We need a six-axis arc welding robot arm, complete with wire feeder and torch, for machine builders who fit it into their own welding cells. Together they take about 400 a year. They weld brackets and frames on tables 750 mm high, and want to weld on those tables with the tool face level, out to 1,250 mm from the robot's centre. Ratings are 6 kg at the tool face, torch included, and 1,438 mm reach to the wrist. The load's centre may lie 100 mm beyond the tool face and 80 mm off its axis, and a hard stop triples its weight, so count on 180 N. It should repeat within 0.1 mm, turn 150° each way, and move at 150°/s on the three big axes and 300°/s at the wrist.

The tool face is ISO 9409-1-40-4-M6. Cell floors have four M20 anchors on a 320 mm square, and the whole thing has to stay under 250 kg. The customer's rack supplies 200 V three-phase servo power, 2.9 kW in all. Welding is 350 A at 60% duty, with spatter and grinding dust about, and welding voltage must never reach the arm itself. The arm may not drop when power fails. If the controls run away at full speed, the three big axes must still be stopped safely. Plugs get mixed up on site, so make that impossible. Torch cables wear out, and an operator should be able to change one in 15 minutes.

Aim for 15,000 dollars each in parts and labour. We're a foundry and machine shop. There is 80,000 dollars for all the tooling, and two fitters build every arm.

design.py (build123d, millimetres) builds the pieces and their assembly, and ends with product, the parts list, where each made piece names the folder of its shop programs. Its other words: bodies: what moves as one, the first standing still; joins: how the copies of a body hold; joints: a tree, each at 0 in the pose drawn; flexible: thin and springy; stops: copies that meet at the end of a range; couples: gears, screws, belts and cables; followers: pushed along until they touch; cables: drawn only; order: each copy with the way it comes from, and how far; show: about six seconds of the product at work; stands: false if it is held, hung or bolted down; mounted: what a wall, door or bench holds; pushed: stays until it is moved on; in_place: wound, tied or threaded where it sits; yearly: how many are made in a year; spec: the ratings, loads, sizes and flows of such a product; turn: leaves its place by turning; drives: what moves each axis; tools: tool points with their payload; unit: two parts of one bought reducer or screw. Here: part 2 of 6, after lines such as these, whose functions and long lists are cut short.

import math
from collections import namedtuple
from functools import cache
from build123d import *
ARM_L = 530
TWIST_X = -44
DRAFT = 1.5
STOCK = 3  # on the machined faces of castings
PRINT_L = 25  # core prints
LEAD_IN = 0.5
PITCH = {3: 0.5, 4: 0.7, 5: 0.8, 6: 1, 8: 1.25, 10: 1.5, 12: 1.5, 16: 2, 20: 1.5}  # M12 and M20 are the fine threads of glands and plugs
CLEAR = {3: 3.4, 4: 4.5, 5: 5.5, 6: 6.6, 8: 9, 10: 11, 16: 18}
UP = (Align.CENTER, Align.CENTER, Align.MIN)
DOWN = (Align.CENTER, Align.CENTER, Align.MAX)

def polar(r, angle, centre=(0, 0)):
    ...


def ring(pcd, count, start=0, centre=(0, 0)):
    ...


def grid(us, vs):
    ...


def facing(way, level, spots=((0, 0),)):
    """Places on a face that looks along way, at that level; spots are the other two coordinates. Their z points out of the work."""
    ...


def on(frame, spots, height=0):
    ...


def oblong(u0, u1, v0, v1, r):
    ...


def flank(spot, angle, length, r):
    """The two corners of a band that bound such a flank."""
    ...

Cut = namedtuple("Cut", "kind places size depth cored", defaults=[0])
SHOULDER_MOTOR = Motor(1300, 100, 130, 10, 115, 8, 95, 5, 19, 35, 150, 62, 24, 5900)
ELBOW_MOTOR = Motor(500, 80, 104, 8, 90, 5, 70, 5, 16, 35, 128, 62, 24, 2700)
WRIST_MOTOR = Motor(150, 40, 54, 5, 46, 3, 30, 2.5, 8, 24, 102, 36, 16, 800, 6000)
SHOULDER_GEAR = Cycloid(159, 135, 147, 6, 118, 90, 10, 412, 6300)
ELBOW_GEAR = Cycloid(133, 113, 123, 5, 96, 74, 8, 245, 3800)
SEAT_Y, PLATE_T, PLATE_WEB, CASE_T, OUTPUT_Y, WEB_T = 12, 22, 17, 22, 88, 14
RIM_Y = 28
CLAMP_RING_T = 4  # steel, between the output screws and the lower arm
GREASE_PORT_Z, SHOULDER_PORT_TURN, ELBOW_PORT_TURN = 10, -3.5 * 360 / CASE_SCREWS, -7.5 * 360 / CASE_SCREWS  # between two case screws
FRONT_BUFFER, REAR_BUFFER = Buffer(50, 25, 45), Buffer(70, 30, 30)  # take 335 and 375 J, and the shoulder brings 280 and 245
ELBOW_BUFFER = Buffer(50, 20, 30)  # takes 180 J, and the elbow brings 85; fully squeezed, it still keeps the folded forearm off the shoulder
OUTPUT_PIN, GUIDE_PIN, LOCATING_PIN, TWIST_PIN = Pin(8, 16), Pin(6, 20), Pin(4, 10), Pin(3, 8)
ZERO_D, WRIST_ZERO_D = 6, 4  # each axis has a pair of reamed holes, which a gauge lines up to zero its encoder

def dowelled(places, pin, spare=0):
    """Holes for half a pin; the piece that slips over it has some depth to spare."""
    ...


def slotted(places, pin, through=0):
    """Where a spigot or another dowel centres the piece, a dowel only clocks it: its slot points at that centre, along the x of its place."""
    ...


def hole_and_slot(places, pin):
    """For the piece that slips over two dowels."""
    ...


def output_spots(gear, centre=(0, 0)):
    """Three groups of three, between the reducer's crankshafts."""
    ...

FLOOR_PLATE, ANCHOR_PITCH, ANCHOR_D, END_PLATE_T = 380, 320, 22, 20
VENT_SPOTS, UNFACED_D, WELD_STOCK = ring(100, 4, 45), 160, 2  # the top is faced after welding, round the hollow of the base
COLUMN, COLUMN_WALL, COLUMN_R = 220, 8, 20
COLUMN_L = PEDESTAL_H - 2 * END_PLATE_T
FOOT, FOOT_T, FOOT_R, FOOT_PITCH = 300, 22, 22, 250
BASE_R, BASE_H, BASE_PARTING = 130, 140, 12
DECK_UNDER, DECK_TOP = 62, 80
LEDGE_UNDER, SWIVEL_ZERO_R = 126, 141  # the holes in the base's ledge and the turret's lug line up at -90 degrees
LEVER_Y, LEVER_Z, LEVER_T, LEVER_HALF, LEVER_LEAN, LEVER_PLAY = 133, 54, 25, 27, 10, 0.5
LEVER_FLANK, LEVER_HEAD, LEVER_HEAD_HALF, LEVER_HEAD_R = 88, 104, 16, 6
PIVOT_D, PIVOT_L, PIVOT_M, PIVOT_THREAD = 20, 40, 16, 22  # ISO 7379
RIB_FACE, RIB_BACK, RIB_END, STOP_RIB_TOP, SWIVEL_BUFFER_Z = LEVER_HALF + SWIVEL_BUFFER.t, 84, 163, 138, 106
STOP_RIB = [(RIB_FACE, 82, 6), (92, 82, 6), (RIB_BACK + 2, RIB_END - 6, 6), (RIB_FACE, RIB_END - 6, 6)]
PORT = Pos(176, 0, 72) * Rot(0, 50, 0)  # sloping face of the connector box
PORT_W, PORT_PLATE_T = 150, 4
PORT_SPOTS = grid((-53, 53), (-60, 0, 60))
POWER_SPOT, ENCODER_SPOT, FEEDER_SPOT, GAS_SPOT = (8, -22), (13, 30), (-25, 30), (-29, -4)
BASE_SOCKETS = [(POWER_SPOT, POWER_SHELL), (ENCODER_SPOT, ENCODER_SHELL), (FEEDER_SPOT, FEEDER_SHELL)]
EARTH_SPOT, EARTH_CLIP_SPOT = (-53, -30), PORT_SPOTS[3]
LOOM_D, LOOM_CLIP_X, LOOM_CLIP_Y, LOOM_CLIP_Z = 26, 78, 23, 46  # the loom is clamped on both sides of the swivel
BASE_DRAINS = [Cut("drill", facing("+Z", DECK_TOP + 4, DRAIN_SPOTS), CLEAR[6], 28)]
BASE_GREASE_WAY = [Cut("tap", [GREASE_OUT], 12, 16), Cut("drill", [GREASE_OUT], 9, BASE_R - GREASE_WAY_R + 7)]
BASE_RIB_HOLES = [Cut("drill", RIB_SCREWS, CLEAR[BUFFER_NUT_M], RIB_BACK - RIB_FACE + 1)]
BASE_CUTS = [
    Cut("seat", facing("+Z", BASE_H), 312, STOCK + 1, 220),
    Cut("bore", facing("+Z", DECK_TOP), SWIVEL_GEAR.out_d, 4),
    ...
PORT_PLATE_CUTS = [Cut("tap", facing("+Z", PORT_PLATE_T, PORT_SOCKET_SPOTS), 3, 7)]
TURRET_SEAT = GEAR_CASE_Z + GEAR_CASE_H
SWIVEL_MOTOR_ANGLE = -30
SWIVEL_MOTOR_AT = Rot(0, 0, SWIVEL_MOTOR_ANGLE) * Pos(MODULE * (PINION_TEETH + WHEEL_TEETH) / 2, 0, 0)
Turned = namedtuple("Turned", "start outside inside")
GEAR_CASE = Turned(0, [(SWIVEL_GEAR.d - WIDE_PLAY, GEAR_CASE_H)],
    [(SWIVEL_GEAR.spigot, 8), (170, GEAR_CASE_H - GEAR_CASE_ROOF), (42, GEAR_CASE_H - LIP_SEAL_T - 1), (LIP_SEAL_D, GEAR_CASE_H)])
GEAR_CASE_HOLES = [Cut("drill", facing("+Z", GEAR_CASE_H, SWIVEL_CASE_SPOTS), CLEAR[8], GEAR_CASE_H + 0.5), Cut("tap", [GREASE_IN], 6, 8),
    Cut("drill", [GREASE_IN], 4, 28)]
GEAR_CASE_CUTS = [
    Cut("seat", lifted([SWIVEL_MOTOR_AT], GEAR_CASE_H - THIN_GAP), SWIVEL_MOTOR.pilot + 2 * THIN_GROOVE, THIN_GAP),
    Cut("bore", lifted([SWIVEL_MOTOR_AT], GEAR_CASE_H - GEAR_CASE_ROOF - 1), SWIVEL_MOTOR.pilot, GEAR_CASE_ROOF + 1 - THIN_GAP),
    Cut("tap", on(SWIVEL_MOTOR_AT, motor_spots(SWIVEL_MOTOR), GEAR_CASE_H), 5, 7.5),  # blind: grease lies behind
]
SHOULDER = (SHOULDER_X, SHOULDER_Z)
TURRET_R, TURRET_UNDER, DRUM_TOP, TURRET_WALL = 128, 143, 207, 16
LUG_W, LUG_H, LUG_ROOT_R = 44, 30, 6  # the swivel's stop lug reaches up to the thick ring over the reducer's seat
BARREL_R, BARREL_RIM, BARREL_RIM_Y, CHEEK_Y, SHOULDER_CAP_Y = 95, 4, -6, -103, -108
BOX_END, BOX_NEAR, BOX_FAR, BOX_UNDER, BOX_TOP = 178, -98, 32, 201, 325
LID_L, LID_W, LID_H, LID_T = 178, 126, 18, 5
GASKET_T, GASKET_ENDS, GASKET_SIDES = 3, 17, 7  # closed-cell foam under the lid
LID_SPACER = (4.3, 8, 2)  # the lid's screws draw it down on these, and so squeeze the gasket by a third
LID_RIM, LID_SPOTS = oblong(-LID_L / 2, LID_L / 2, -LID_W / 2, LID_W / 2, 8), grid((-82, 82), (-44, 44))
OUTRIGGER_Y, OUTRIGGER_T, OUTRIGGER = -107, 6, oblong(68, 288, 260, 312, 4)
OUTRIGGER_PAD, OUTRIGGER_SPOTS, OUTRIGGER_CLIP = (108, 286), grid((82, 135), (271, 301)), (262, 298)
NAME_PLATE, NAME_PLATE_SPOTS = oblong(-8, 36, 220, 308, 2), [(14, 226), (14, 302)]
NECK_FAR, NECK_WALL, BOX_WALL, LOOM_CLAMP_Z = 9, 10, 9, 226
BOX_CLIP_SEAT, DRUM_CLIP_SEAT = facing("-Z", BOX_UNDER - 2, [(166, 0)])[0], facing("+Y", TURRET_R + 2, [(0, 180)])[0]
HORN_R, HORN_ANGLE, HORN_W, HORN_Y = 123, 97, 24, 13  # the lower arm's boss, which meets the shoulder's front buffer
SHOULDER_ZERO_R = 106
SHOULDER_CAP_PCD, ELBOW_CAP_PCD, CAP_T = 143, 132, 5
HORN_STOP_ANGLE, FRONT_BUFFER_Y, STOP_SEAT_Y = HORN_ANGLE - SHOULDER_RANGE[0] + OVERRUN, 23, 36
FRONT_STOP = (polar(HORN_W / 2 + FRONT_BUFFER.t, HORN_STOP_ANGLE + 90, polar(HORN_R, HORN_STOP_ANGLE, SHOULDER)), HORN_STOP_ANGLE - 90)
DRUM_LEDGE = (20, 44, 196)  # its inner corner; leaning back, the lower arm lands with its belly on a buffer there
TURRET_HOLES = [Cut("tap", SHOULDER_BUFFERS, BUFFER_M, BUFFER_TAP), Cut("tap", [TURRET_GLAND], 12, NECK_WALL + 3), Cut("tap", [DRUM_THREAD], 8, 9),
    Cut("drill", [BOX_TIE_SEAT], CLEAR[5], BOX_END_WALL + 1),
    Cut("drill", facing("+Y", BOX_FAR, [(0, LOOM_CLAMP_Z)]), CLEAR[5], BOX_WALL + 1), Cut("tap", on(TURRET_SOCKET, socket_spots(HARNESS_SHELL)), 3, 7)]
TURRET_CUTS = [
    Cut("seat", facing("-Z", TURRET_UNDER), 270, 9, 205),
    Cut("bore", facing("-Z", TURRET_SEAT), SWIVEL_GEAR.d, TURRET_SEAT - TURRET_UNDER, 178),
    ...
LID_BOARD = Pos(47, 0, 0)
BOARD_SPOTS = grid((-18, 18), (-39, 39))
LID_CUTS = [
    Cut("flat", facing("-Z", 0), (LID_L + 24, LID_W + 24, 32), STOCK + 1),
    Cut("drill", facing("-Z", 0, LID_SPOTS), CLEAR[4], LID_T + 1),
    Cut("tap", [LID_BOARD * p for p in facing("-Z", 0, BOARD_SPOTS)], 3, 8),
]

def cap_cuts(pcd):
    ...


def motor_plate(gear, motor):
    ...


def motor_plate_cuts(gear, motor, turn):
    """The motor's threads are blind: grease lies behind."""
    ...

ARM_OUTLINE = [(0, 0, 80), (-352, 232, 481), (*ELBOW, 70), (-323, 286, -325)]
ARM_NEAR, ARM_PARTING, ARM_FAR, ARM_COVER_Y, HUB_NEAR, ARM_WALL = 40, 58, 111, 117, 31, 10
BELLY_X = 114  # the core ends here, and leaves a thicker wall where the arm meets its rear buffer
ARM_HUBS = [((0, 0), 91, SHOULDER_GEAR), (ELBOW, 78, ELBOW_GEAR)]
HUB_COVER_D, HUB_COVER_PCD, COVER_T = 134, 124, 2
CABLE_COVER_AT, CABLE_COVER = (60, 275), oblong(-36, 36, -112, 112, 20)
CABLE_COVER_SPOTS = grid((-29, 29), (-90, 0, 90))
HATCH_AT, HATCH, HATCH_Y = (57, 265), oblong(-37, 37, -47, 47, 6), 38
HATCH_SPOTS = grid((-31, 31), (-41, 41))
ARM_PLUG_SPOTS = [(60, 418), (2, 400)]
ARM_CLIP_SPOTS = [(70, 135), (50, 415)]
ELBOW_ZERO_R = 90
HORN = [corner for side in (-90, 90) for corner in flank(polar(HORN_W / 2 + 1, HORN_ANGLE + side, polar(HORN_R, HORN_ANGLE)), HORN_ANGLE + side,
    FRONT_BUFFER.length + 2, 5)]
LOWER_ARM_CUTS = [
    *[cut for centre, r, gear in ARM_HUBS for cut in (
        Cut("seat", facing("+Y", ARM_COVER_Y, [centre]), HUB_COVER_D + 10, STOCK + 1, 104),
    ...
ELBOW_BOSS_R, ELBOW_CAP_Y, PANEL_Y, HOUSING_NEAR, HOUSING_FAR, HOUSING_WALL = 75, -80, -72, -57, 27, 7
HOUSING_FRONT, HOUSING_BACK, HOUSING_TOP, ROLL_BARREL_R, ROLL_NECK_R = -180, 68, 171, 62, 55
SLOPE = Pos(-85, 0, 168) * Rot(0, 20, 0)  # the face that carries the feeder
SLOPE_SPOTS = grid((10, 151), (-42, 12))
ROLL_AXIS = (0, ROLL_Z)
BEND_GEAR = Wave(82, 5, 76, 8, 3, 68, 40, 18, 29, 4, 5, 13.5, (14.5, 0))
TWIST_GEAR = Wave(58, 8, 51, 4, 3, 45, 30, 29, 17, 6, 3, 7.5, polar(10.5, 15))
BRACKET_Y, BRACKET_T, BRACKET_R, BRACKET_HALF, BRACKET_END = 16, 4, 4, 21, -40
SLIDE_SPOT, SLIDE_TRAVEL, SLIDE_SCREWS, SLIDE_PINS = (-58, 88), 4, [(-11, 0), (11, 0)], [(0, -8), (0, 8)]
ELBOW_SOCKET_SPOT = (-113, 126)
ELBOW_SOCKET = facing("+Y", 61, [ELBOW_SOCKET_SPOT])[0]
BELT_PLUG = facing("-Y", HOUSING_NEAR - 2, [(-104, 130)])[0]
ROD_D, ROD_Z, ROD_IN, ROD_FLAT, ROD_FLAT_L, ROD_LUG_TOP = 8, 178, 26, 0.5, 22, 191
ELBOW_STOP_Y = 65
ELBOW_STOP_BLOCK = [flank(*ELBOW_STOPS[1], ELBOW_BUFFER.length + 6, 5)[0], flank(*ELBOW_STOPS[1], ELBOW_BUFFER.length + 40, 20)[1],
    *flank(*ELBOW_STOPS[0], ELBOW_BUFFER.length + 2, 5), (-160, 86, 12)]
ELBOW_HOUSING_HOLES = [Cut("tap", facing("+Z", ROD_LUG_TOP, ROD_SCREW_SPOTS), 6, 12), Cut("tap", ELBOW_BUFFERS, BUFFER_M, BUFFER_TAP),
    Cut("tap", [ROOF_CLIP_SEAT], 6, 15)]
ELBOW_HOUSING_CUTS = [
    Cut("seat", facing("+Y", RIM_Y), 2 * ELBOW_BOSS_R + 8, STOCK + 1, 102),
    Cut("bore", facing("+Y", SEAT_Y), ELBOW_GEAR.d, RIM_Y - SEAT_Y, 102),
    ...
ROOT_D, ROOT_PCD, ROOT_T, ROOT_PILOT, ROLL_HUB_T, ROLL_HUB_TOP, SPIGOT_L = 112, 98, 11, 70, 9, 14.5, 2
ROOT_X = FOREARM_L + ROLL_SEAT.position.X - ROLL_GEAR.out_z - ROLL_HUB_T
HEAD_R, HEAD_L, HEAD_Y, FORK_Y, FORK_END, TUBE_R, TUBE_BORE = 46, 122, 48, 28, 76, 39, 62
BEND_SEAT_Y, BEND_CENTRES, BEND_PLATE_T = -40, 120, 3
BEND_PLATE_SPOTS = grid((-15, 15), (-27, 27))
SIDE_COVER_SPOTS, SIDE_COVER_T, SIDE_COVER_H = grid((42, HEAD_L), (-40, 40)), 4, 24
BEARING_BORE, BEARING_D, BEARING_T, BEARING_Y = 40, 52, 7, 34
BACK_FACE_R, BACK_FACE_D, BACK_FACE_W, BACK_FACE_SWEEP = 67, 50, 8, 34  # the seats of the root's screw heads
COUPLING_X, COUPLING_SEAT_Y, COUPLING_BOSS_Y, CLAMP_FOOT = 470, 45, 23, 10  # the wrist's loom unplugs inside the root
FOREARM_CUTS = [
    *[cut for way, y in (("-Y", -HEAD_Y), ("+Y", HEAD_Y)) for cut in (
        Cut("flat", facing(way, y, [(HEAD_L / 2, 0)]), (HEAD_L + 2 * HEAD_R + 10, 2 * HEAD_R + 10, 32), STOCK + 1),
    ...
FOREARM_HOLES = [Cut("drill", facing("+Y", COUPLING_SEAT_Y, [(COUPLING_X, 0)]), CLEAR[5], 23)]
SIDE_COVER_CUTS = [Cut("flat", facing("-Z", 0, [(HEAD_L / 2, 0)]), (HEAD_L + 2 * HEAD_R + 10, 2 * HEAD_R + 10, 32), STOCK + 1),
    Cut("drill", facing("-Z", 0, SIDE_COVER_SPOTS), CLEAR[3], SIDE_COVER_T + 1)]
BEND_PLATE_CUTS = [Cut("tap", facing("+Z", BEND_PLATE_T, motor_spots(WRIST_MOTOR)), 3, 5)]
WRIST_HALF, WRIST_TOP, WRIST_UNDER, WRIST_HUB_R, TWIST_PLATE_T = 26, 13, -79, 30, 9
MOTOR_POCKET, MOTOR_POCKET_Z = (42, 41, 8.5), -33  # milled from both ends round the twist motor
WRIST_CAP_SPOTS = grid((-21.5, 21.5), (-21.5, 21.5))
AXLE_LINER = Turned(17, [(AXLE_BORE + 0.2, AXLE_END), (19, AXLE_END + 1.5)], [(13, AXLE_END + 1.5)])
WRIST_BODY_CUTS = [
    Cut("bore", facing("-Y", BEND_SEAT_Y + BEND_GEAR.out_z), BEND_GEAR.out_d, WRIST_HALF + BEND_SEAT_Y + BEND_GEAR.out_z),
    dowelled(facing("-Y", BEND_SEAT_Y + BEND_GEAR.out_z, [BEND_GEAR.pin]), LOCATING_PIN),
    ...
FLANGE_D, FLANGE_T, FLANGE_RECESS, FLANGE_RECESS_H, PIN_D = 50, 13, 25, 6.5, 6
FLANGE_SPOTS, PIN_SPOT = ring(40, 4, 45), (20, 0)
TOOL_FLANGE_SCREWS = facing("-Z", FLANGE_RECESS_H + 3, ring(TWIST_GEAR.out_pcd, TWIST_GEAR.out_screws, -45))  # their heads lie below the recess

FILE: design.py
TOOL_FLANGE_CUTS = [Cut("tap", facing("-Z", 0, FLANGE_SPOTS), 6, 17), Cut("seat", TOOL_FLANGE_SCREWS, 6, 3),
    Cut("drill", TOOL_FLANGE_SCREWS, CLEAR[3], 4.5), Cut("ream", facing("-Z", 0, [PIN_SPOT]), PIN_D, 6),
    Cut("ream", on(facing("-Z", FLANGE_RECESS_H)[0], [TWIST_GEAR.pin]), TWIST_PIN.d, 7)]
TOOL_FLANGE_ZERO = [Cut("ream", facing("+Y", FLANGE_D / 2, [(0, 7)]), WRIST_ZERO_D, 5)]

# ---- Torch and holder, from the flange
MOUNT_T, MOUNT_SPIGOT, MOUNT_SPOTS = 12, 3, [(-39, -8), (-39, 8)]
MOUNT_OUTLINE = [(0, 0, 28), (-29, 24, -8), (-44, 12, 4), (-44, -12, 4), (-29, -24, -8)]
HOLDER_TILT = 14
HOLDER = Pos(-92, 0, -25) * Rot(0, -HOLDER_TILT, 0)  # top of the shock sensor
ANGLE_W, ANGLE_FOOT_T, ANGLE_PAD_T = 28, 10, 8
SENSOR_D, SENSOR_L, SENSOR_SPOTS = 36, 36, ring(26, 4, 45)
CLAMP_T, CLAMP_W, CLAMP_GAP, CLAMP_CAP_T, CLAMP_SPOTS = 20, 44, 1, 20, [(0, -8), (0, 8)]
TORCH_X, TORCH_D, NECK_D, NECK_BEND_Z, TORCH_TOP, NOZZLE_L, COLLAR_L, STICK_OUT = -36, 22, 14, -195, 78, 52, 14, 8
CLAMP_SCREW_SPOTS = [(-16.5, CLAMP_T / 2), (16.5, CLAMP_T / 2)]
PIN_L = 10
MOUNT_PINS, SENSOR_PINS, CLAMP_PINS = [(-33, 0), (-44, 0)], ring(26, 2), ring(18, 2)  # two dowels at each face of the holder
KEY_OUT = 2.5  # a dowel in the clamp's seat keys the torch by its insulating sleeve
TORCH_KEY = facing("-X", TORCH_X + TORCH_D / 2 - KEY_OUT, [(0, CLAMP_T / 2)])[0]
TORCH_MOUNT_PIN = [Cut("ream", facing("+Z", 0, [PIN_SPOT]), PIN_D, PIN_L / 2)]
TORCH_MOUNT_CUTS = [
    Cut("drill", facing("-Z", -MOUNT_T, FLANGE_SPOTS), CLEAR[6], MOUNT_T + 0.5),
    Cut("tap", facing("-Z", -MOUNT_T, MOUNT_SPOTS), 6, MOUNT_T + 2),
    dowelled(facing("-Z", -MOUNT_T, MOUNT_PINS), LOCATING_PIN),
]
ANGLE_BRACKET_CUTS = [Cut("drill", facing("+Z", -MOUNT_T, MOUNT_SPOTS), CLEAR[6], ANGLE_FOOT_T + 1),
    Cut("drill", on(HOLDER, SENSOR_SPOTS, ANGLE_PAD_T), CLEAR[4], ANGLE_PAD_T + 1), *hole_and_slot(facing("+Z", -MOUNT_T, MOUNT_PINS), LOCATING_PIN),
    Cut("ream", on(HOLDER, SENSOR_PINS[1:], ANGLE_PAD_T), LOCATING_PIN.d, ANGLE_PAD_T + 1),
    slotted(on(HOLDER, SENSOR_PINS[:1], ANGLE_PAD_T), LOCATING_PIN, ANGLE_PAD_T)]
TORCH_CLAMP_CUTS = [Cut("drill", facing("+Z", CLAMP_T, CLAMP_SPOTS), CLEAR[5], CLAMP_T + 0.5),
    Cut("tap", facing("-X", TORCH_X + CLAMP_GAP, CLAMP_SCREW_SPOTS), 5, 15), Cut("ream", [TORCH_KEY], *LOCATING_PIN)]
TORCH_CLAMP_PINS = hole_and_slot(facing("+Z", CLAMP_T, CLAMP_PINS), LOCATING_PIN)
CLAMP_CAP_CUTS = [Cut("drill", facing("-X", TORCH_X - CLAMP_GAP - CLAMP_CAP_T, CLAMP_SCREW_SPOTS), CLEAR[5], CLAMP_CAP_T + 1)]

# ---- Feeder, along the slope
POST_L, TRAY_T, TRAY_R, TRAY_L, TRAY_NEAR, TRAY_FAR, TRAY_SKIRT, TRAY_LIP, TRAY_LIP_W, TRAY_NECK = 25, 3, 3, 284, -66, 24, 26, 62, 40, 6
TRAY_Z = COVER_T + POST_L
TRAY_POST = Turned(0, [(14, POST_L)], [(CLEAR[6], POST_L)])
TRAY_EYE, FEEDER_SPOTS = (26, 2), [(205, -2), (250, -2)]
INSULATOR, INSULATOR_T = oblong(66, 274, -62, 22, 5), 8
BUSH_HOLE, BUSH_T = 13, 8  # the feeder is at welding voltage: bushes keep its screws, tightened to 8 N m, off the tray
BUSH_END = TRAY_T + INSULATOR_T - 0.4  # through tray and laminate, just short of the feeder
INSULATING_BUSH = Turned(-BUSH_T, [(26, 0), (BUSH_HOLE - 0.4, BUSH_END)], [(8.4, BUSH_END)])
TRAY_CLIP_SPOT = (228, -48)
TRAY_HOLES = [(SLOPE_SPOTS, CLEAR[6]), ([TRAY_EYE], CLEAR[8]), (FEEDER_SPOTS, BUSH_HOLE)]
SKIRT = facing("-Y", TRAY_NEAR - TRAY_R - TRAY_T)[0]
SKIRT_TAB, SKIRT_TAB_SPOTS = oblong(110, 162, -46, -7, 5), [(118, -14), (154, -14)]
TRAY_CUTS = [Cut("tap", on(SKIRT, SKIRT_TAB_SPOTS), 5, TRAY_T + 2), Cut("drill", on(SKIRT, [(54, -12), (96, -12)]), 5, TRAY_T + 1),
    Cut("tap", facing("+Z", TRAY_T, [TRAY_CLIP_SPOT]), 6, TRAY_T + 2)]
INSULATOR_CUTS = [Cut("drill", facing("-Z", 0, FEEDER_SPOTS), BUSH_HOLE, INSULATOR_T + 0.5),
    Cut("seat", facing("-Z", 4, SLOPE_SPOTS[2:] + [TRAY_CLIP_SPOT]), 14, 4)]  # blind: laminate covers the earthed screw heads
FEEDER_Z = TRAY_Z + TRAY_T + INSULATOR_T
FEEDER_FRONT, FEEDER_BACK, FEEDER_TOP, WIRE_Y, WIRE_Z = 72, 270, 140, -40, 107
FEED_ROLLS = (118, 162)
SLEEVE_END, STIFFENER_END, INLET_END = -95, -220, 345
# The conduit's rest is an angle on the back of the tray's lip; its heights are from the tray's underside
REST_X, REST_END, REST_NEAR, REST_FAR, REST_FOOT, REST_TOP = TRAY_L + TRAY_R + TRAY_T, 432, -60, -28, 30, 59
REST_SEATS, REST_CLIP_SEAT = facing("+X", REST_X, grid((-52, -36), [39])), facing("+Z", REST_TOP, [(422, WIRE_Y - 14)])[0]
REST_CUTS = [Cut("drill", [p * Rot(180, 0, 0) for p in REST_SEATS], CLEAR[5], TRAY_T + 1), Cut("tap", [REST_CLIP_SEAT], 5, TRAY_T + 2)]
LIP_CUTS = [Cut("tap", REST_SEATS, 5, TRAY_T + 2)]
ROD_BEND_R, ROD_THREAD = 16, 10
CABLE_EYE_AT, EYE_BORE, EYE_T, EYE_W, EYE_DEPTH, EYE_CAP_T = (-415, 0, 385), 22, 14, 40, 21, 14  # its cap comes off to take the torch cable
EYE_SCREW_SPOTS = [(-15, EYE_T / 2), (15, EYE_T / 2)]
ROD_PATH = [(HOUSING_FRONT + ROD_IN, ROD_Z), (-200, ROD_Z), (CABLE_EYE_AT[0], 348), (CABLE_EYE_AT[0], CABLE_EYE_AT[2] - 11.5)]
CABLE_EYE_CUTS = [Cut("tap", facing("+X", EYE_DEPTH, [(0, EYE_T / 2)]), ROD_D, 13), Cut("tap", facing("-X", 0, EYE_SCREW_SPOTS), 4, 9)]
EYE_CAP_CUTS = [Cut("drill", facing("-X", -EYE_CAP_T, EYE_SCREW_SPOTS), CLEAR[4], EYE_CAP_T + 1)]


# ---- Modelling helpers
def tangents(circles, inset=0):
    """The straight runs of a band laid anticlockwise round circles (u, v, r); a negative r is a hollow."""
    runs = []
    for (u0, v0, r0), (u1, v1, r1) in zip(circles, circles[1:] + circles[:1]):
        angle = math.degrees(math.atan2(v1 - v0, u1 - u0) - math.acos((r0 - r1) / math.hypot(u1 - u0, v1 - v0)))
        runs.append((polar(r0 - inset, angle, (u0, v0)), polar(r1 - inset, angle, (u1, v1))))
    return runs


def band(circles, inset=0):
    """The face inside that band."""
    runs, edges = tangents(circles, inset), []
    for (a, b), (c, _) in zip(runs, runs[1:] + runs[:1]):
        edges += [Edge.make_line(a, b), Edge.make_tangent_arc(b, Vector(b) - Vector(a), c)]
    return Face(Wire(edges))


def level(axis, at):
    return Plane.XZ.offset(-at) if axis == "Y" else Plane.XY.offset(at)


def slab(circles, start, end, edge=0, inset=0, axis="Y", draft=DRAFT):
    """A band, or one circle, drawn with draft from the parting at start to a face at end, whose edge is rounded."""
    with BuildPart() as part:
        insets = ((start, inset), (end, inset + abs(end - start) * math.tan(math.radians(draft))))
        loft([level(axis, at) * (band(circles, i) if len(circles) > 1 else Pos(*circles[0][:2]) * Face(Wire.make_circle(circles[0][2] - i)))
            for at, i in insets], ruled=True)
        if edge:
            fillet(part.edges().group_by(getattr(Axis, axis))[-1 if end > start else 0], edge)
    return part.part


def lump(circles, low, parting, high, edges=(0, 0), inset=0, axis="Y"):
    """Two slabs back to back on the parting."""
    with BuildPart() as part:
        add(slab(circles, parting, low, edges[0], inset, axis))
        add(slab(circles, parting, high, edges[1], inset, axis))
    return part.part


def rounded(corners):
    """A polygon whose corners (u, v) may have a radius as a third number."""
    with BuildSketch() as sketch:
        Polygon(*[c[:2] for c in corners], align=None)
        for corner in corners:
            if len(corner) > 2:
                fillet(sketch.vertices().sort_by_distance(corner[:2])[0], corner[2])
    return sketch.sketch


def spun(corners, place=Location()):
    """A body of revolution from corners (r, z), about the z of its place."""
    with BuildPart() as part:
        revolve(Plane.XZ * rounded(corners), Axis.Z)
    return place * part.part


def along_y(centre=(0, 0)):
    return facing("+Y", 0, [centre])[0]


def along_x(centre=(0, 0)):
    return facing("+X", 0, [centre])[0] * Rot(0, 0, 90)


def step_line(start, steps, sign):
    """(r, z) along the steps of a turned piece, with a lead-in on each edge; sign is 1 outside and -1 inside."""
    points, radii = [], [d / 2 for d, _ in steps]
    for k, (r, z0, z1) in enumerate(zip(radii, [start] + [z for _, z in steps], [z for _, z in steps])):
        drop = [sign * (r - radii[i]) if 0 <= i < len(steps) else 1 for i in (k - 1, k + 1)]
        first, last = [min(LEAD_IN, max(d, 0) / 2) for d in drop]
        points += [(r - sign * first, z0), (r, z0 + first)] if first else [(r, z0)]
        points += [(r, z1 - last), (r - sign * last, z1)] if last else [(r, z1)]
    return points


def turned(start, outside, inside=()):
    bore = step_line(start, inside, -1) if inside else [(0, start), (0, outside[-1][1])]
    return spun(step_line(start, outside, 1) + bore[::-1])


def tap_drill(d):
    return round(d - PITCH[d] + 0.01, 1)


def cutter(cut):
    with BuildPart() as part:
        if cut.kind == "flat":
            with BuildSketch():
                RectangleRounded(*cut.size)
            extrude(amount=cut.depth)
        elif cut.kind == "slot":
            with BuildSketch():
                SlotOverall(*cut.size, rotation=90)
            extrude(amount=cut.depth)
        elif cut.kind in ("seat", "spot"):
            Cylinder(cut.size / 2, cut.depth, align=UP)
        elif cut.kind == "bore":
            add(spun([(0, 0), (cut.size / 2, 0), (cut.size / 2, cut.depth - LEAD_IN), (cut.size / 2 + LEAD_IN + 0.5, cut.depth + 0.5),
                (0, cut.depth + 0.5)]))
        else:
            Cylinder(cut.size / 2, cut.depth, align=DOWN)
            if cut.kind == "tap":
                Cylinder(tap_drill(cut.size) / 2, cut.depth + 2 * PITCH[cut.size], align=DOWN)
            if cut.kind == "ream":
                Cylinder(cut.size / 2 - 0.1, cut.depth + 1, align=DOWN)
    return part.part


def machine(cuts):
    """Takes the machined features out of the part that is being built."""
    for cut in cuts:
        tool = cutter(cut)
        add([place * tool for place in cut.places], mode=Mode.SUBTRACT)


def punch(spots, d):
    """Round holes in the sketch that is being drawn."""
    with Locations(*spots):
        Circle(d / 2, mode=Mode.SUBTRACT)


def block(x0, x1, y0, y1, z0, z1, mode=Mode.ADD):
    with Locations((x0, y0, z0)):
        Box(x1 - x0, y1 - y0, z1 - z0, align=Align.MIN, mode=mode)


def blend(builder, radius):
    """Fillets the seam that the last body left."""
    fillet(builder.edges(Select.NEW), radius)


@cache
def base_skin():
    with BuildPart() as skin:
        add(lump(oblong(-FOOT / 2, FOOT / 2, -FOOT / 2, FOOT / 2, FOOT_R), -STOCK, BASE_PARTING, FOOT_T + 2, (0, 4), axis="Z"))
        add(slab([(0, 0, BASE_R + 2)], BASE_PARTING, BASE_H + STOCK, axis="Z"))
        blend(skin, 8)
        with BuildPart(mode=Mode.PRIVATE) as box:
            add(lump(oblong(60, 220, -PORT_W / 2 - 2, PORT_W / 2 + 2, 8), 5, BASE_PARTING, 122, (3, 0), axis="Z"))
            split(bisect_by=Plane(PORT).offset(STOCK), keep=Keep.BOTTOM)
        add(box.part)
        add(slab([(4 - SWIVEL_ZERO_R, 0, 14), (-120, 0, 20)], LEDGE_UNDER, BASE_H + STOCK, axis="Z"))
        add(slab(oblong(-LEVER_HALF, LEVER_HALF, 110, LEVER_Y + STOCK + 1, 5), BASE_PARTING, LEVER_Z + LEVER_HALF, 3, axis="Z"))
        rib = slab(STOP_RIB, BASE_PARTING, STOP_RIB_TOP, 2, axis="Z")
        add([rib, rib.mirror(Plane.YZ)])
        add(slab([(0, 0, 114.5)], BASE_H + STOCK, DECK_TOP + 4, 6, axis="Z"), mode=Mode.SUBTRACT)
    return skin.part


def base_cores():
    with BuildPart() as core:
        add(lump([(0, 0, 94)], -PRINT_L, BASE_PARTING, DECK_UNDER - STOCK, (0, 3), axis="Z"))
        add(slab(oblong(60, 180, -48, 48, 10), BASE_PARTING + 3, DECK_UNDER - 5, 6, axis="Z"))
        with BuildPart(mode=Mode.PRIVATE) as window:
            add(slab(oblong(148, 199, -53, 53, 8), BASE_PARTING + 1, 135, axis="Z"))
            split(bisect_by=Plane(PORT).offset(PRINT_L), keep=Keep.BOTTOM)
        add(window.part)
        add(slab(oblong(126, 158, -16, 50, 6), DECK_UNDER - 15, 104, 4, axis="Z"))  # room for the gas hose and the feeder's lead to bend
        add(slab(oblong(-15, 15, 74, 92.5, 4), LEVER_Z - 14, LEVER_Z + 13, 3, axis="Z"))  # the pivot's tap runs out here
        add(slab([(LOOM_CLIP_X, LOOM_CLIP_Y, 9)], DECK_UNDER, LOOM_CLIP_Z - STOCK, axis="Z"), mode=Mode.SUBTRACT)
    with BuildPart() as under_ledge:
        add(slab([(-SWIVEL_ZERO_R - 10, 0, 24), (-115, 0, 28)], BASE_PARTING, LEDGE_UNDER, axis="Z"))
        add([base_skin(), slab([(0, 0, 120)], 0, BASE_H, axis="Z")], mode=Mode.SUBTRACT)
    return [core.part, under_ledge.part]


def make_base():
    with BuildPart() as part:
        add(base_skin())
        add(base_cores(), mode=Mode.SUBTRACT)
        machine(BASE_DRAINS + BASE_CUTS + BASE_GREASE_WAY + BASE_RIB_HOLES)
    return part.part


def turret_outline(neck, inset=0):
    """The turret's body from the side; toward the cheek its neck draws back to follow the drum."""
    return band([(*SHOULDER, 72), (neck - 62, 222, -62), (neck + 16, 192, 14), (74, 192, 14), (44, 303, 14), (4, 326, -8), (-20, 348, 14),
        (-30, 393, -30)], inset)


def stop_lug():
    """Its flanks run into the drum by a radius."""
    half, under, end = LUG_W / 2, TURRET_UNDER + 1, -LEVER_Y - LEVER_T
    root = -math.sqrt((TURRET_R + LUG_ROOT_R - 0.2) ** 2 - (half + LUG_ROOT_R) ** 2)
    side = [(half - 3.7, end + 3, 3), (half + LUG_ROOT_R, root, -LUG_ROOT_R), (half + 14, -116, 3)]
    with BuildPart() as lug:
        extrude(level("Z", under) * band(side + [(-x, y, r) for x, y, r in side[::-1]]), LUG_H)
        add(slab(oblong(-LUG_W, LUG_W, under, under + LUG_H, 3), -112, end - 1), mode=Mode.INTERSECT)
    return lug.part


@cache
def turret_skin():
    lean, barrel = math.tan(math.radians(DRAFT)), BARREL_R - BARREL_RIM
    with BuildPart() as skin:
        loft([level("Y", y) * turret_outline(neck, -y * lean) for y, neck in ((0, -121), (CHEEK_Y / 2, -106), (CHEEK_Y, -66))])
        fillet(skin.edges().group_by(Axis.Y)[0], 6)
        with BuildPart(mode=Mode.PRIVATE) as far_side:
            loft([level("Y", y) * turret_outline(-121, y * lean) for y in (0, NECK_FAR)], ruled=True)
            fillet(far_side.edges().group_by(Axis.Y)[-1], 4)
        add(far_side.part)
        add(spun([(0, TURRET_UNDER - 7), (TURRET_R, TURRET_UNDER - 2), (TURRET_R, DRUM_TOP - 2, 12), (0, DRUM_TOP + 4)]))
        blend(skin, 6)
        add(spun([(0, SHOULDER_CAP_Y - STOCK), (77, SHOULDER_CAP_Y - STOCK), (80, -88, 60), (barrel - 0.6, -22, 40), (barrel, 0),
            (barrel - 1, RIM_Y + STOCK), (0, RIM_Y + STOCK)], along_y(SHOULDER)))
        blend(skin, 8)
        add(lump([(*SHOULDER, BARREL_R)], BARREL_RIM_Y, 0, RIM_Y + STOCK, (2, 0)))  # the barrel's rim
        add(lump(oblong(-34, BOX_END + 1, BOX_UNDER, BOX_TOP + 5, 9), BOX_NEAR, 0, BOX_FAR, (4, 4)))
        add(slab(oblong(66, 151, 259, 313, 8), BOX_NEAR + 4, OUTRIGGER_Y - STOCK))
        blend(skin, 4)
        add(lump(oblong(-134, -100, 194, 250, 7), -48, 0, NECK_FAR - 1, (3, 4)))
        add(slab(flank(*FRONT_STOP, FRONT_BUFFER.length + 8, 4) + [(-112, 204, 10), (-112, 264, 10)], 0, STOP_SEAT_Y))  # the front buffer's seat
        x, y, z = DRUM_LEDGE
        add(slab(oblong(x, BOX_END, z, z + 40, 5), TURRET_R, y, 3, -TURRET_R * lean), mode=Mode.SUBTRACT)
        add(stop_lug())
        add(slab([(-70, 171, 5), (-35, 171, 5)], -60, -126, 2))  # the tab on the drum
        add(lump([(*polar(r, HORN_ANGLE, SHOULDER), size) for r, size in ((SHOULDER_ZERO_R, 7), (85, 10))], -3, 0, HORN_Y - 2, (1.5, 1.5)))
        add(slab(oblong(-56, -14, 208, 290, 5), CHEEK_Y + 6, CHEEK_Y - 3, 2))  # the pad on the cheek
        add(slab([(0, DRUM_CLIP_SEAT.position.Z, 10)], TURRET_R - 4, DRUM_CLIP_SEAT.position.Y + STOCK))
        add(lump(oblong(157, 175, BOX_UNDER - 2 - STOCK, BOX_UNDER + 8, 3), -9, 0, 9, (2, 2)))
    return skin.part


def turret_cores():
    with BuildPart() as core:
        add(spun([(0, TURRET_UNDER - PRINT_L - 10), (107, TURRET_UNDER - PRINT_L - 5), (107, TURRET_SEAT - STOCK), (91.5, TURRET_SEAT - STOCK + 0.6),
            (90.5, 194, 6), (0, 198)]))
        add(spun([(0, SHOULDER_CAP_Y - PRINT_L), (66, SHOULDER_CAP_Y - PRINT_L), (67, -95), (68.5, -12), (67.5, 0), (66, RIM_Y + PRINT_L),
            (0, RIM_Y + PRINT_L)], along_y(SHOULDER)))  # the shoulder motor comes out under its cap
        add(lump([(*SHOULDER, 56), (-138, 222, -75), (-50, 190, 12), (-22, 190, 12), (-22, 318, 12), (-50, 346, -12)], CHEEK_Y + TURRET_WALL,
            -10, NECK_FAR - NECK_WALL, (8, 4)))
        add(lump(oblong(-104, -40, 180, 300, 12), -42, -10, NECK_FAR - NECK_WALL - 1, (6, 4)))
        add(lump(oblong(-24, BOX_END - BOX_WALL, BOX_UNDER + 11, BOX_TOP - 14, 12), BOX_NEAR + BOX_WALL, 0, BOX_FAR - BOX_WALL, (6, 6)))
        add(slab(oblong(6, 116, 32, 116, 10), DRUM_TOP, TURRET_SEAT + 6, 3, axis="Z"), mode=Mode.SUBTRACT)  # leaves the floor of the drum's ledge
        add(slab([(0, 0, 22), (*polar(40, SWIVEL_MOTOR_ANGLE), 26)], 185, 225, axis="Z"))
        add(SWIVEL_MOTOR_AT * slab(oblong(-45, 45, -45, 45, 13), BOX_UNDER + 24, TURRET_SEAT - 10, axis="Z"))  # for the swivel motor
        add(lump(oblong(24, 162, BOX_TOP - 30, BOX_TOP + PRINT_L, 8), BOX_NEAR + 12, 0, BOX_FAR - 12, (4, 4)))
        # The swivel motor comes out under the lid, and a straight driver reaches its screws
        add(slab([(60, -32.5, 46), (16, -25, 5), (13, -44, 6), (27, -67, 8)], BOX_TOP + 0.5, BOX_TOP - 18, axis="Z"))
    return [core.part]


def make_turret():
    with BuildPart() as part:
        add(turret_skin())
        add(turret_cores(), mode=Mode.SUBTRACT)
        machine(TURRET_CUTS + TURRET_HOLES)
    return part.part


def shifted(circles, centre):
    return [(u + centre[0], v + centre[1], r) for u, v, r in circles]


def arm_hub(centre, r):
    return spun([(0, HUB_NEAR), (r - 0.7, HUB_NEAR, 2), (r, ARM_PARTING), (r - 0.5, 76, 30), (HUB_COVER_D / 2, ARM_COVER_Y + STOCK),
        (0, ARM_COVER_Y + STOCK)], along_y(centre))


@cache
def lower_arm_skin():
    with BuildPart() as skin:
        add(lump(ARM_OUTLINE, ARM_NEAR, ARM_PARTING, ARM_FAR, (14, 28)))
        for centre, r, gear in ARM_HUBS:
            add(arm_hub(centre, r))
            blend(skin, 8)
        add(slab(shifted(CABLE_COVER, CABLE_COVER_AT), ARM_FAR - 20, ARM_COVER_Y + STOCK, inset=-1.5))
        blend(skin, 3)
        add(slab(shifted(HATCH, HATCH_AT), ARM_NEAR + 4, HATCH_Y - STOCK, inset=-1.5))
        blend(skin, 2)
        for spot in ARM_CLIP_SPOTS:
            add(slab([(*spot, 11)], ARM_FAR - 10, ARM_COVER_Y + STOCK))
            blend(skin, 3)
        for spot in ARM_PLUG_SPOTS:
            add(slab([(*spot, 11)], ARM_NEAR + 7, HATCH_Y - STOCK))
            blend(skin, 2)
        add(slab(HORN, ARM_PARTING - 2, HORN_Y, 2))
        for centre, r, gear in ARM_HUBS:
            add(slab([(*centre, 57)], ARM_COVER_Y + STOCK + 1, OUTPUT_Y + WEB_T + STOCK, 3), mode=Mode.SUBTRACT)
    return skin.part


def lower_arm_cores():
    with BuildPart() as core:
        add(lump(ARM_OUTLINE, ARM_NEAR + ARM_WALL, ARM_PARTING, ARM_FAR - ARM_WALL, (5, 19), ARM_WALL))
        for centre, r, gear in ARM_HUBS:
            add(arm_hub(centre, r - 1), mode=Mode.SUBTRACT)
        add(slab(HORN, ARM_NEAR, ARM_NEAR + 17, 4, -10), mode=Mode.SUBTRACT)
        add(lump(oblong(BELLY_X, BELLY_X + 30, 0, ARM_L, 5), ARM_NEAR, ARM_PARTING, ARM_FAR), mode=Mode.SUBTRACT)
        add(slab(shifted(CABLE_COVER, CABLE_COVER_AT), ARM_FAR - 25, ARM_COVER_Y + PRINT_L, inset=13))
        add(slab(shifted(oblong(-26, 26, -36, 36, 10), HATCH_AT), ARM_NEAR + 20, HATCH_Y - PRINT_L))
    wells = [spun([(0, HUB_NEAR - PRINT_L), (r - 9, HUB_NEAR - PRINT_L), (r - 7.6, ARM_PARTING), (r - 7.9, 68, 5), (r - 20, OUTPUT_Y - 4, 5),
        (0, OUTPUT_Y - 4)], along_y(centre)) for centre, r, gear in ARM_HUBS]
    return [core.part, *wells]


def make_lower_arm():
    with BuildPart() as part:
        add(lower_arm_skin())
        add(lower_arm_cores(), mode=Mode.SUBTRACT)
        machine(LOWER_ARM_CUTS)
    return part.part

@cache
def elbow_housing_skin():
    with BuildPart() as skin:
        add(lump([(0, 0, HOUSING_BACK + 1), (HOUSING_BACK - 9, 109, 10), (-88, 141, 30), (-164, 159, 12), (-146, 12, 30)], HOUSING_NEAR, 0,
            HOUSING_FAR, (7, 6)))
        add(slab([(0, 0, 66), (55, 72, 10), (-162, 72, 10), (-146, 13, 26)], -40, PANEL_Y, 7))
        blend(skin, 6)
        add(lump([(0, 0, ELBOW_BOSS_R + 1)], ELBOW_CAP_Y - STOCK, 0, RIM_Y + STOCK))
        blend(skin, 3)
        add(spun([(0, HOUSING_FRONT - 5), (ROLL_BARREL_R + 1, HOUSING_FRONT - 2.5), (ROLL_BARREL_R + 1, -161), (ROLL_NECK_R, -140),
            (ROLL_NECK_R, -94, 6), (0, -91)], along_x(ROLL_AXIS)))
        add(slab(shifted(oblong(-23, 23, -23, 23, 6), ELBOW_SOCKET_SPOT), HOUSING_FAR - 3, ELBOW_SOCKET.position.Y + STOCK))
        add(slab(ELBOW_STOP_BLOCK, 0, ELBOW_STOP_Y + ELBOW_BUFFER.width / 2 + 2, 2))
        add(slab(oblong(-66, -44, 66, 112, 4), HOUSING_NEAR + 4, PANEL_Y + 1, 2))  # the rib over the side panel
        add(slab([(BELT_PLUG.position.X, BELT_PLUG.position.Z, 12)], HOUSING_NEAR + 4, BELT_PLUG.position.Y - STOCK))
        blend(skin, 2)
        add(lump(oblong(HOUSING_FRONT - 2, -146, 160, ROD_LUG_TOP, 5), -11, 0, 11, (3, 3)))
        add(slab(shifted(oblong(-21, 21, -19, 25, 7), SLIDE_SPOT), HOUSING_FAR - 3, RIM_Y + STOCK))
        add(lump([(0, -ELBOW_ZERO_R, 7), (0, -68, 10)], -3, 0, RIM_Y - 1, (1.5, 1.5)))
    return skin.part


def elbow_housing_cores():
    with BuildPart() as core:
        add(lump([(0, 0, 62), (52, 88, 10), (-92, 128, 20), (-159, 138, 10), (-146, 12, 23)], HOUSING_NEAR + HOUSING_WALL, 0,
            HOUSING_FAR - HOUSING_WALL, (3, 4)))
        add(slab([(0, 0, 58), (48, 65, 9), (-155, 65, 9), (-146, 13, 18)], -40, PANEL_Y + HOUSING_WALL, 4))
        add(spun([(0, -160), (49, -160), (49, -101, 4), (0, -99)], along_x(ROLL_AXIS)))
        add(slab([(0, 0, 71)], RIM_Y, -3, 3), mode=Mode.SUBTRACT)  # leaves the seat of the elbow reducer
        add(lump(oblong(-200, -148, 46, 180, 6), -80, 0, 60), mode=Mode.SUBTRACT)  # leaves the bulkhead of the roll reducer
        add(slab(shifted(oblong(-19, 18, -14, 24, 5), SLIDE_SPOT), HOUSING_FAR, BRACKET_Y - 2), mode=Mode.SUBTRACT)
        add(slab(oblong(-146, -118, 46, 92, 8), 10, ELBOW_STOP_Y + 3, 4))  # hollows the stop block
        add(spun([(0, ELBOW_CAP_Y - PRINT_L), (54, ELBOW_CAP_Y - PRINT_L), (55, PANEL_Y), (55, 0), (53.5, RIM_Y + PRINT_L), (0, RIM_Y + PRINT_L)],
            along_y()))  # the elbow motor comes out under its cap
        add(spun([(0, HOUSING_FRONT - PRINT_L - 2), (41, HOUSING_FRONT - PRINT_L), (41, -140), (0, -140)], along_x(ROLL_AXIS)))
        add(SLOPE * lump(oblong(17, 145, -36, PRINT_L, 7), -49.5, 0, 18, (3, 3)))
    return [core.part]


def make_elbow_housing():
    with BuildPart() as part:
        add(elbow_housing_skin())
        add(elbow_housing_cores(), mode=Mode.SUBTRACT)
        machine(ELBOW_HOUSING_CUTS + ELBOW_HOUSING_HOLES)
    return part.part


@cache
def forearm_skin():
    neck = ROOT_X - ROOT_T - 2
    with BuildPart() as skin:
        add(lump([(0, 0, HEAD_R + 0.5), (HEAD_L, 0, HEAD_R + 0.5)], -HEAD_Y - STOCK, 0, HEAD_Y + STOCK))
        add(spun([(0, 100), (44.5, 100), (44.5, 178, 60), (42, 196, 3), (TUBE_R, 200, 3), (TUBE_R, 440, 400), (41, neck - 0.6), (ROOT_D / 2, neck),
            (ROOT_D / 2, ROOT_X + 2.5), (0, ROOT_X + 5)], along_x()))
        blend(skin, 8)
        for side in (1, -1):  # four ribs on the root
            add(lump([(440, side * 35, 3.5), (neck + 2, side * 35, 3.5), (neck + 2, side * 51.5, 3.5)][::side], -4.5, 0, 4.5, (2, 2)))
            with BuildPart(mode=Mode.PRIVATE) as rib:
                add(slab([(436, 0, 5.5), (neck + 4, 0, 5.5)], 0, side * 55))
                split(bisect_by=Plane((440, side * 38, 0), z_dir=(-0.175, side, 0)), keep=Keep.BOTTOM)
            add(rib.part)
            add(slab(oblong(50, 76, -30, 30, 8), side * (HEAD_Y + STOCK), side * (FORK_Y + 9), 4), mode=Mode.SUBTRACT)  # lightens the cheek
            add(lump([(176, side * 28, 5), (195, side * 28, 5)], -37, 0, 37, (3, 3)))  # the ears at the head's seam
        add(slab([(COUPLING_X, 0, 9)], TUBE_R - 4, COUPLING_SEAT_Y))
    return skin.part


def forearm_cores():
    with BuildPart() as room:
        add(lump([(92, -26, 8), (HEAD_L, 0, 36), (92, 26, 8)], BEND_SEAT_Y + 10, 0, HEAD_Y + PRINT_L, (4, 0)))
        add(slab(oblong(BEND_CENTRES - 24, BEND_CENTRES + 24, -22.5, 22.5, 5), -20, -HEAD_Y - PRINT_L))
        add(spun([(0, 140), (26, 140), (TUBE_BORE / 2 + 2, 176, 10), (TUBE_BORE / 2, 198), (TUBE_BORE / 2, ROOT_X + 2 * PRINT_L),
            (0, ROOT_X + 2 * PRINT_L + 2)], along_x()))
        add(slab([(COUPLING_X, 0, 13)], TUBE_R, COUPLING_BOSS_Y, 2), mode=Mode.SUBTRACT)
    with BuildPart() as fork:
        add(lump(oblong(-HEAD_R - PRINT_L, FORK_END, -HEAD_R - PRINT_L, HEAD_R + PRINT_L, 8), -FORK_Y, 0, FORK_Y, (3, 3)))
        add(slab([(0, 0, BEND_GEAR.body / 2 - STOCK)], 0, -HEAD_Y - PRINT_L))
        add(slab([(0, 0, BEARING_D / 2 - STOCK - 1)], 0, HEAD_Y + PRINT_L))
    return [room.part, fork.part]


def make_forearm():
    with BuildPart() as part:
        add(forearm_skin())
        add(forearm_cores(), mode=Mode.SUBTRACT)
        machine(FOREARM_CUTS + FOREARM_HOLES)
        with BuildSketch(Plane.YZ.offset(ROOT_X - ROOT_T)):
            for angle in range(45, 360, 90):
                SlotArc(Edge.make_circle(BACK_FACE_R, start_angle=angle - BACK_FACE_SWEEP / 2, end_angle=angle + BACK_FACE_SWEEP / 2), BACK_FACE_D)
        extrude(amount=-BACK_FACE_W, mode=Mode.SUBTRACT)
    return part.part


@cache
def wrist_body_skin():
    front, back = TWIST_X - WRIST_HALF - 0.5, TWIST_X + WRIST_HALF + 0.5
    with BuildPart() as skin:
        add(lump([(0, 0, WRIST_HUB_R), (-32, 24, -7), (front + 5, WRIST_TOP - 1, 5), (front + 5, -69, 5), (back - 5, -69, 5), (back + 25, -56, -25)],
            -WRIST_HALF, 0, WRIST_HALF, (3.5, 3.5)))
        add(spun([(0, WRIST_UNDER - 4), (31.5, WRIST_UNDER - 2.5), (31.5, -66, 3), (24, -59), (0, -59)], Pos(TWIST_X, 0, 0)))
        add(lump(oblong(front - 8, front + 4, -76, -56, 3), -6, 0, 6, (2, 2)))  # the lug over the collar
    return skin.part


def wrist_body_cores():
    half = MOTOR_POCKET[1] / 2 - STOCK
    with BuildPart() as core:
        add(lump(oblong(TWIST_X - half, TWIST_X + half, WRIST_UNDER - PRINT_L, WRIST_TOP + PRINT_L, 9), -half, 0, half, (6, 6)))
        add(lump(oblong(TWIST_X, 6, -6, 6, 4), -12, 0, 16, (2, 2)))  # way for the leads
    return [core.part]


def make_wrist_body():
    with BuildPart() as part:
        add(wrist_body_skin())
        add(wrist_body_cores(), mode=Mode.SUBTRACT)
        machine(WRIST_BODY_CUTS)
    return part.part


# Cast covers: a flat rim on z = 0 under a hollow dome, and bosses inside
Dish = namedtuple("Dish", "rim rim_t dome height edge draft bosses", defaults=[[]])
DISH_WALL = 4
SHOULDER_CAP = Dish([(0, 0, 76.5)], CAP_T, [(0, 0, 64.5)], 38, 9, 6)
ELBOW_CAP = Dish([(0, 0, 73)], CAP_T, [(0, 0, 58)], 50, 10, 13)
SIDE_COVER = Dish([(0, 0, HEAD_R - 0.6), (HEAD_L, 0, HEAD_R - 0.6)], SIDE_COVER_T, [(0, 0, 43), (34, -55.5, -20), (HEAD_L, 0, 36), (34, 55.5, -20)],
    SIDE_COVER_H, 8, 4)
MOTOR_LID = Dish(LID_RIM, LID_T, oblong(13 - LID_L / 2, LID_L / 2 - 13, 3 - LID_W / 2, LID_W / 2 - 3, 14), LID_H, 8, 10, on(LID_BOARD, BOARD_SPOTS))


def dish_skin(dish):
    with BuildPart() as skin:
        add(slab(dish.rim, -STOCK, dish.rim_t, 1, axis="Z"))
        add(slab(dish.dome, 0, dish.height, dish.edge, axis="Z", draft=dish.draft))
        if dish is not SIDE_COVER:
            blend(skin, 2)
    return skin.part


def dish_cores(dish):
    with BuildPart() as core:
        inset = DISH_WALL - STOCK * math.tan(math.radians(dish.draft))
        add(slab(dish.dome, -STOCK, dish.height - DISH_WALL, dish.edge - 3, inset, "Z", dish.draft))
        for place in dish.bosses:
            add(place * slab([(0, 0, 5)], dish.height, -STOCK, axis="Z", draft=3), mode=Mode.SUBTRACT)
        add(slab(dish.dome, -STOCK, -PRINT_L, 0, inset, "Z", 5))
    return [core.part]


def cast_cover(dish, cuts):
    with BuildPart() as part:
        add(dish_skin(dish))
        add(dish_cores(dish), mode=Mode.SUBTRACT)
        machine(cuts)
    return part.part


def make_shoulder_cap():
    return cast_cover(SHOULDER_CAP, cap_cuts(SHOULDER_CAP_PCD))


def make_elbow_cap():
    return cast_cover(ELBOW_CAP, cap_cuts(ELBOW_CAP_PCD))


def make_side_cover():
    return cast_cover(SIDE_COVER, SIDE_COVER_CUTS)


def make_motor_lid():
    return cast_cover(MOTOR_LID, LID_CUTS)


# ---- Pedestal
def make_column():
    with BuildPart() as part:
        with BuildSketch():
            RectangleRounded(COLUMN, COLUMN, COLUMN_R)
            RectangleRounded(COLUMN - 2 * COLUMN_WALL, COLUMN - 2 * COLUMN_WALL, COLUMN_R - COLUMN_WALL, mode=Mode.SUBTRACT)
        extrude(amount=COLUMN_L)
    return part.part


# ---- Flat pieces: outline, thickness, holes as (spots, diameter), slots as (spots, length, width), and machined cuts
Plate = namedtuple("Plate", "outline t holes slots cuts", defaults=[[], []])
ANCHOR_PLATE = Plate(oblong(*[-FLOOR_PLATE / 2, FLOOR_PLATE / 2] * 2, FOOT_R), END_PLATE_T,
    [(grid(*[(-ANCHOR_PITCH / 2, ANCHOR_PITCH / 2)] * 2), ANCHOR_D)])
TOP_PLATE = Plate(oblong(-FOOT / 2, FOOT / 2, -FOOT / 2, FOOT / 2, FOOT_R), END_PLATE_T + WELD_STOCK, [])
PORT_PLATE = Plate(oblong(-61, 61, -69, 69, 6), PORT_PLATE_T,
    [(PORT_SPOTS + [EARTH_SPOT], CLEAR[5]), *[([spot], shell.back + 0.5) for spot, shell in BASE_SOCKETS]],
    cuts=PORT_PLATE_CUTS + [Cut("tap", facing("+Z", PORT_PLATE_T, [GAS_SPOT]), 12, 7)])
OUTRIGGER_PLATE = Plate(OUTRIGGER, OUTRIGGER_T, [(OUTRIGGER_SPOTS, CLEAR[6])],
    cuts=[Cut("tap", facing("+Z", OUTRIGGER_T, [OUTRIGGER_CLIP]), 6, OUTRIGGER_T + 2)])
RATING_PLATE = Plate(NAME_PLATE, 1, [(NAME_PLATE_SPOTS, CLEAR[3])])
HUB_COVER = Plate([(0, 0, HUB_COVER_D / 2)], COVER_T, [(ring(HUB_COVER_PCD, 4, 45), CLEAR[4])])
ARM_COVER = Plate(CABLE_COVER, 4, [(CABLE_COVER_SPOTS, CLEAR[4])])
ARM_HATCH = Plate(HATCH, COVER_T, [(HATCH_SPOTS, CLEAR[3])])
HOUSING_COVER = Plate(oblong(1, 160, -53, 23, 5), COVER_T, [(SLOPE_SPOTS, CLEAR[6])])
BEND_PLATE = Plate(oblong(-23, 23, -33, 33, 6), BEND_PLATE_T, [([(0, 0)], WRIST_MOTOR.pilot + 0.3)], [(BEND_PLATE_SPOTS, 8.5, CLEAR[4])], BEND_PLATE_CUTS)
WRIST_CAP = Plate(oblong(-25.5, 25.5, -25.5, 25.5, 4), COVER_T, [(WRIST_CAP_SPOTS, CLEAR[3])])
FEEDER_INSULATOR = Plate(INSULATOR, INSULATOR_T, [], cuts=INSULATOR_CUTS)
SKIRT_PLATE = Plate(SKIRT_TAB, COVER_T, [(SKIRT_TAB_SPOTS, CLEAR[5])])
BELT_SLIDE = Plate([(*spot, 8) for pair in zip(SLIDE_SCREWS, SLIDE_PINS) for spot in pair], 4, [(SLIDE_SCREWS, CLEAR[5])],
    cuts=[Cut("ream", facing("+Z", 4, SLIDE_PINS), GUIDE_PIN.d, 5)])
# The lever's flank stands upright when it leans on its buffer, and the neck under its head clears the lug's lower edge
LEVER_SIDE = [(*polar(LEVER_FLANK, 90 + LEVER_LEAN, polar(LEVER_HALF + LEVER_HEAD_R, LEVER_LEAN)), -LEVER_HEAD_R),
    (LEVER_HEAD_HALF - LEVER_HEAD_R, LEVER_HEAD, LEVER_HEAD_R)]
STOP_LEVER = Plate([(0, 0, LEVER_HALF), *LEVER_SIDE, *[(-u, v, r) for u, v, r in LEVER_SIDE[::-1]]], LEVER_T, [],
    cuts=[Cut("bore", facing("+Z", -1), PIVOT_D, LEVER_T + 1)])
GASKET_WINDOW, GASKET_HOLE = oblong(GASKET_ENDS - LID_L / 2, LID_L / 2 - GASKET_ENDS, GASKET_SIDES - LID_W / 2, LID_W / 2 - GASKET_SIDES, 10), LID_SPACER[1]


def clamp_ring(gear):
    return Plate([(0, 0, gear.out_pcd / 2 + 9.5)], CLAMP_RING_T, [([(0, 0)], gear.out_pcd - 24), (output_spots(gear), CLEAR[gear.out_screw])])


def flat_piece(plate):
    with BuildPart() as part:
        with BuildSketch():
            if len(plate.outline) > 1:
                add(band(plate.outline))
            else:
                Circle(plate.outline[0][2])
            for spots, d in plate.holes:
                punch(spots, d)
            for spots, length, width in plate.slots:
                with Locations(*spots):
                    SlotOverall(length, width, mode=Mode.SUBTRACT)
        extrude(amount=plate.t)
        machine(plate.cuts)
    return part.part


def lathe_piece(shape, cuts=()):
    with BuildPart() as part:
        add(turned(*shape))
        machine(cuts)
    return part.part


def make_floor_plate():
    return flat_piece(ANCHOR_PLATE)


def make_connector_plate():
    return flat_piece(PORT_PLATE)


def make_outrigger():
    return flat_piece(OUTRIGGER_PLATE)


def make_rating_plate():
    return flat_piece(RATING_PLATE)


def make_hub_cover():
    return flat_piece(HUB_COVER)


def make_arm_cover():
    return flat_piece(ARM_COVER)


def make_arm_hatch():
    return flat_piece(ARM_HATCH)


def make_housing_cover():
    return flat_piece(HOUSING_COVER)


def make_bend_motor_plate():
    return flat_piece(BEND_PLATE)


def make_wrist_cap():
    return flat_piece(WRIST_CAP)


def make_feeder_insulator():
    return flat_piece(FEEDER_INSULATOR)


def make_skirt_plate():
    return flat_piece(SKIRT_PLATE)


def make_belt_slide():
    return flat_piece(BELT_SLIDE)


def make_stop_lever():
    return flat_piece(STOP_LEVER)


def make_lid_gasket():
    with BuildPart() as part:
        with BuildSketch():
            add(band(LID_RIM))
            add(band(GASKET_WINDOW), mode=Mode.SUBTRACT)
            punch(LID_SPOTS, GASKET_HOLE)
        extrude(amount=GASKET_T)
    return part.part


def make_shoulder_clamp_ring():
    return flat_piece(clamp_ring(SHOULDER_GEAR))


def make_elbow_clamp_ring():
    return flat_piece(clamp_ring(ELBOW_GEAR))


def make_axle_liner():
    return lathe_piece(AXLE_LINER)


def make_gear_case():
    return lathe_piece(GEAR_CASE, GEAR_CASE_HOLES + GEAR_CASE_CUTS)


def make_shoulder_motor_plate():
    return lathe_piece(motor_plate(SHOULDER_GEAR, SHOULDER_MOTOR), motor_plate_cuts(SHOULDER_GEAR, SHOULDER_MOTOR, SHOULDER_PORT_TURN))


def make_elbow_motor_plate():
    return lathe_piece(motor_plate(ELBOW_GEAR, ELBOW_MOTOR), motor_plate_cuts(ELBOW_GEAR, ELBOW_MOTOR, ELBOW_PORT_TURN))
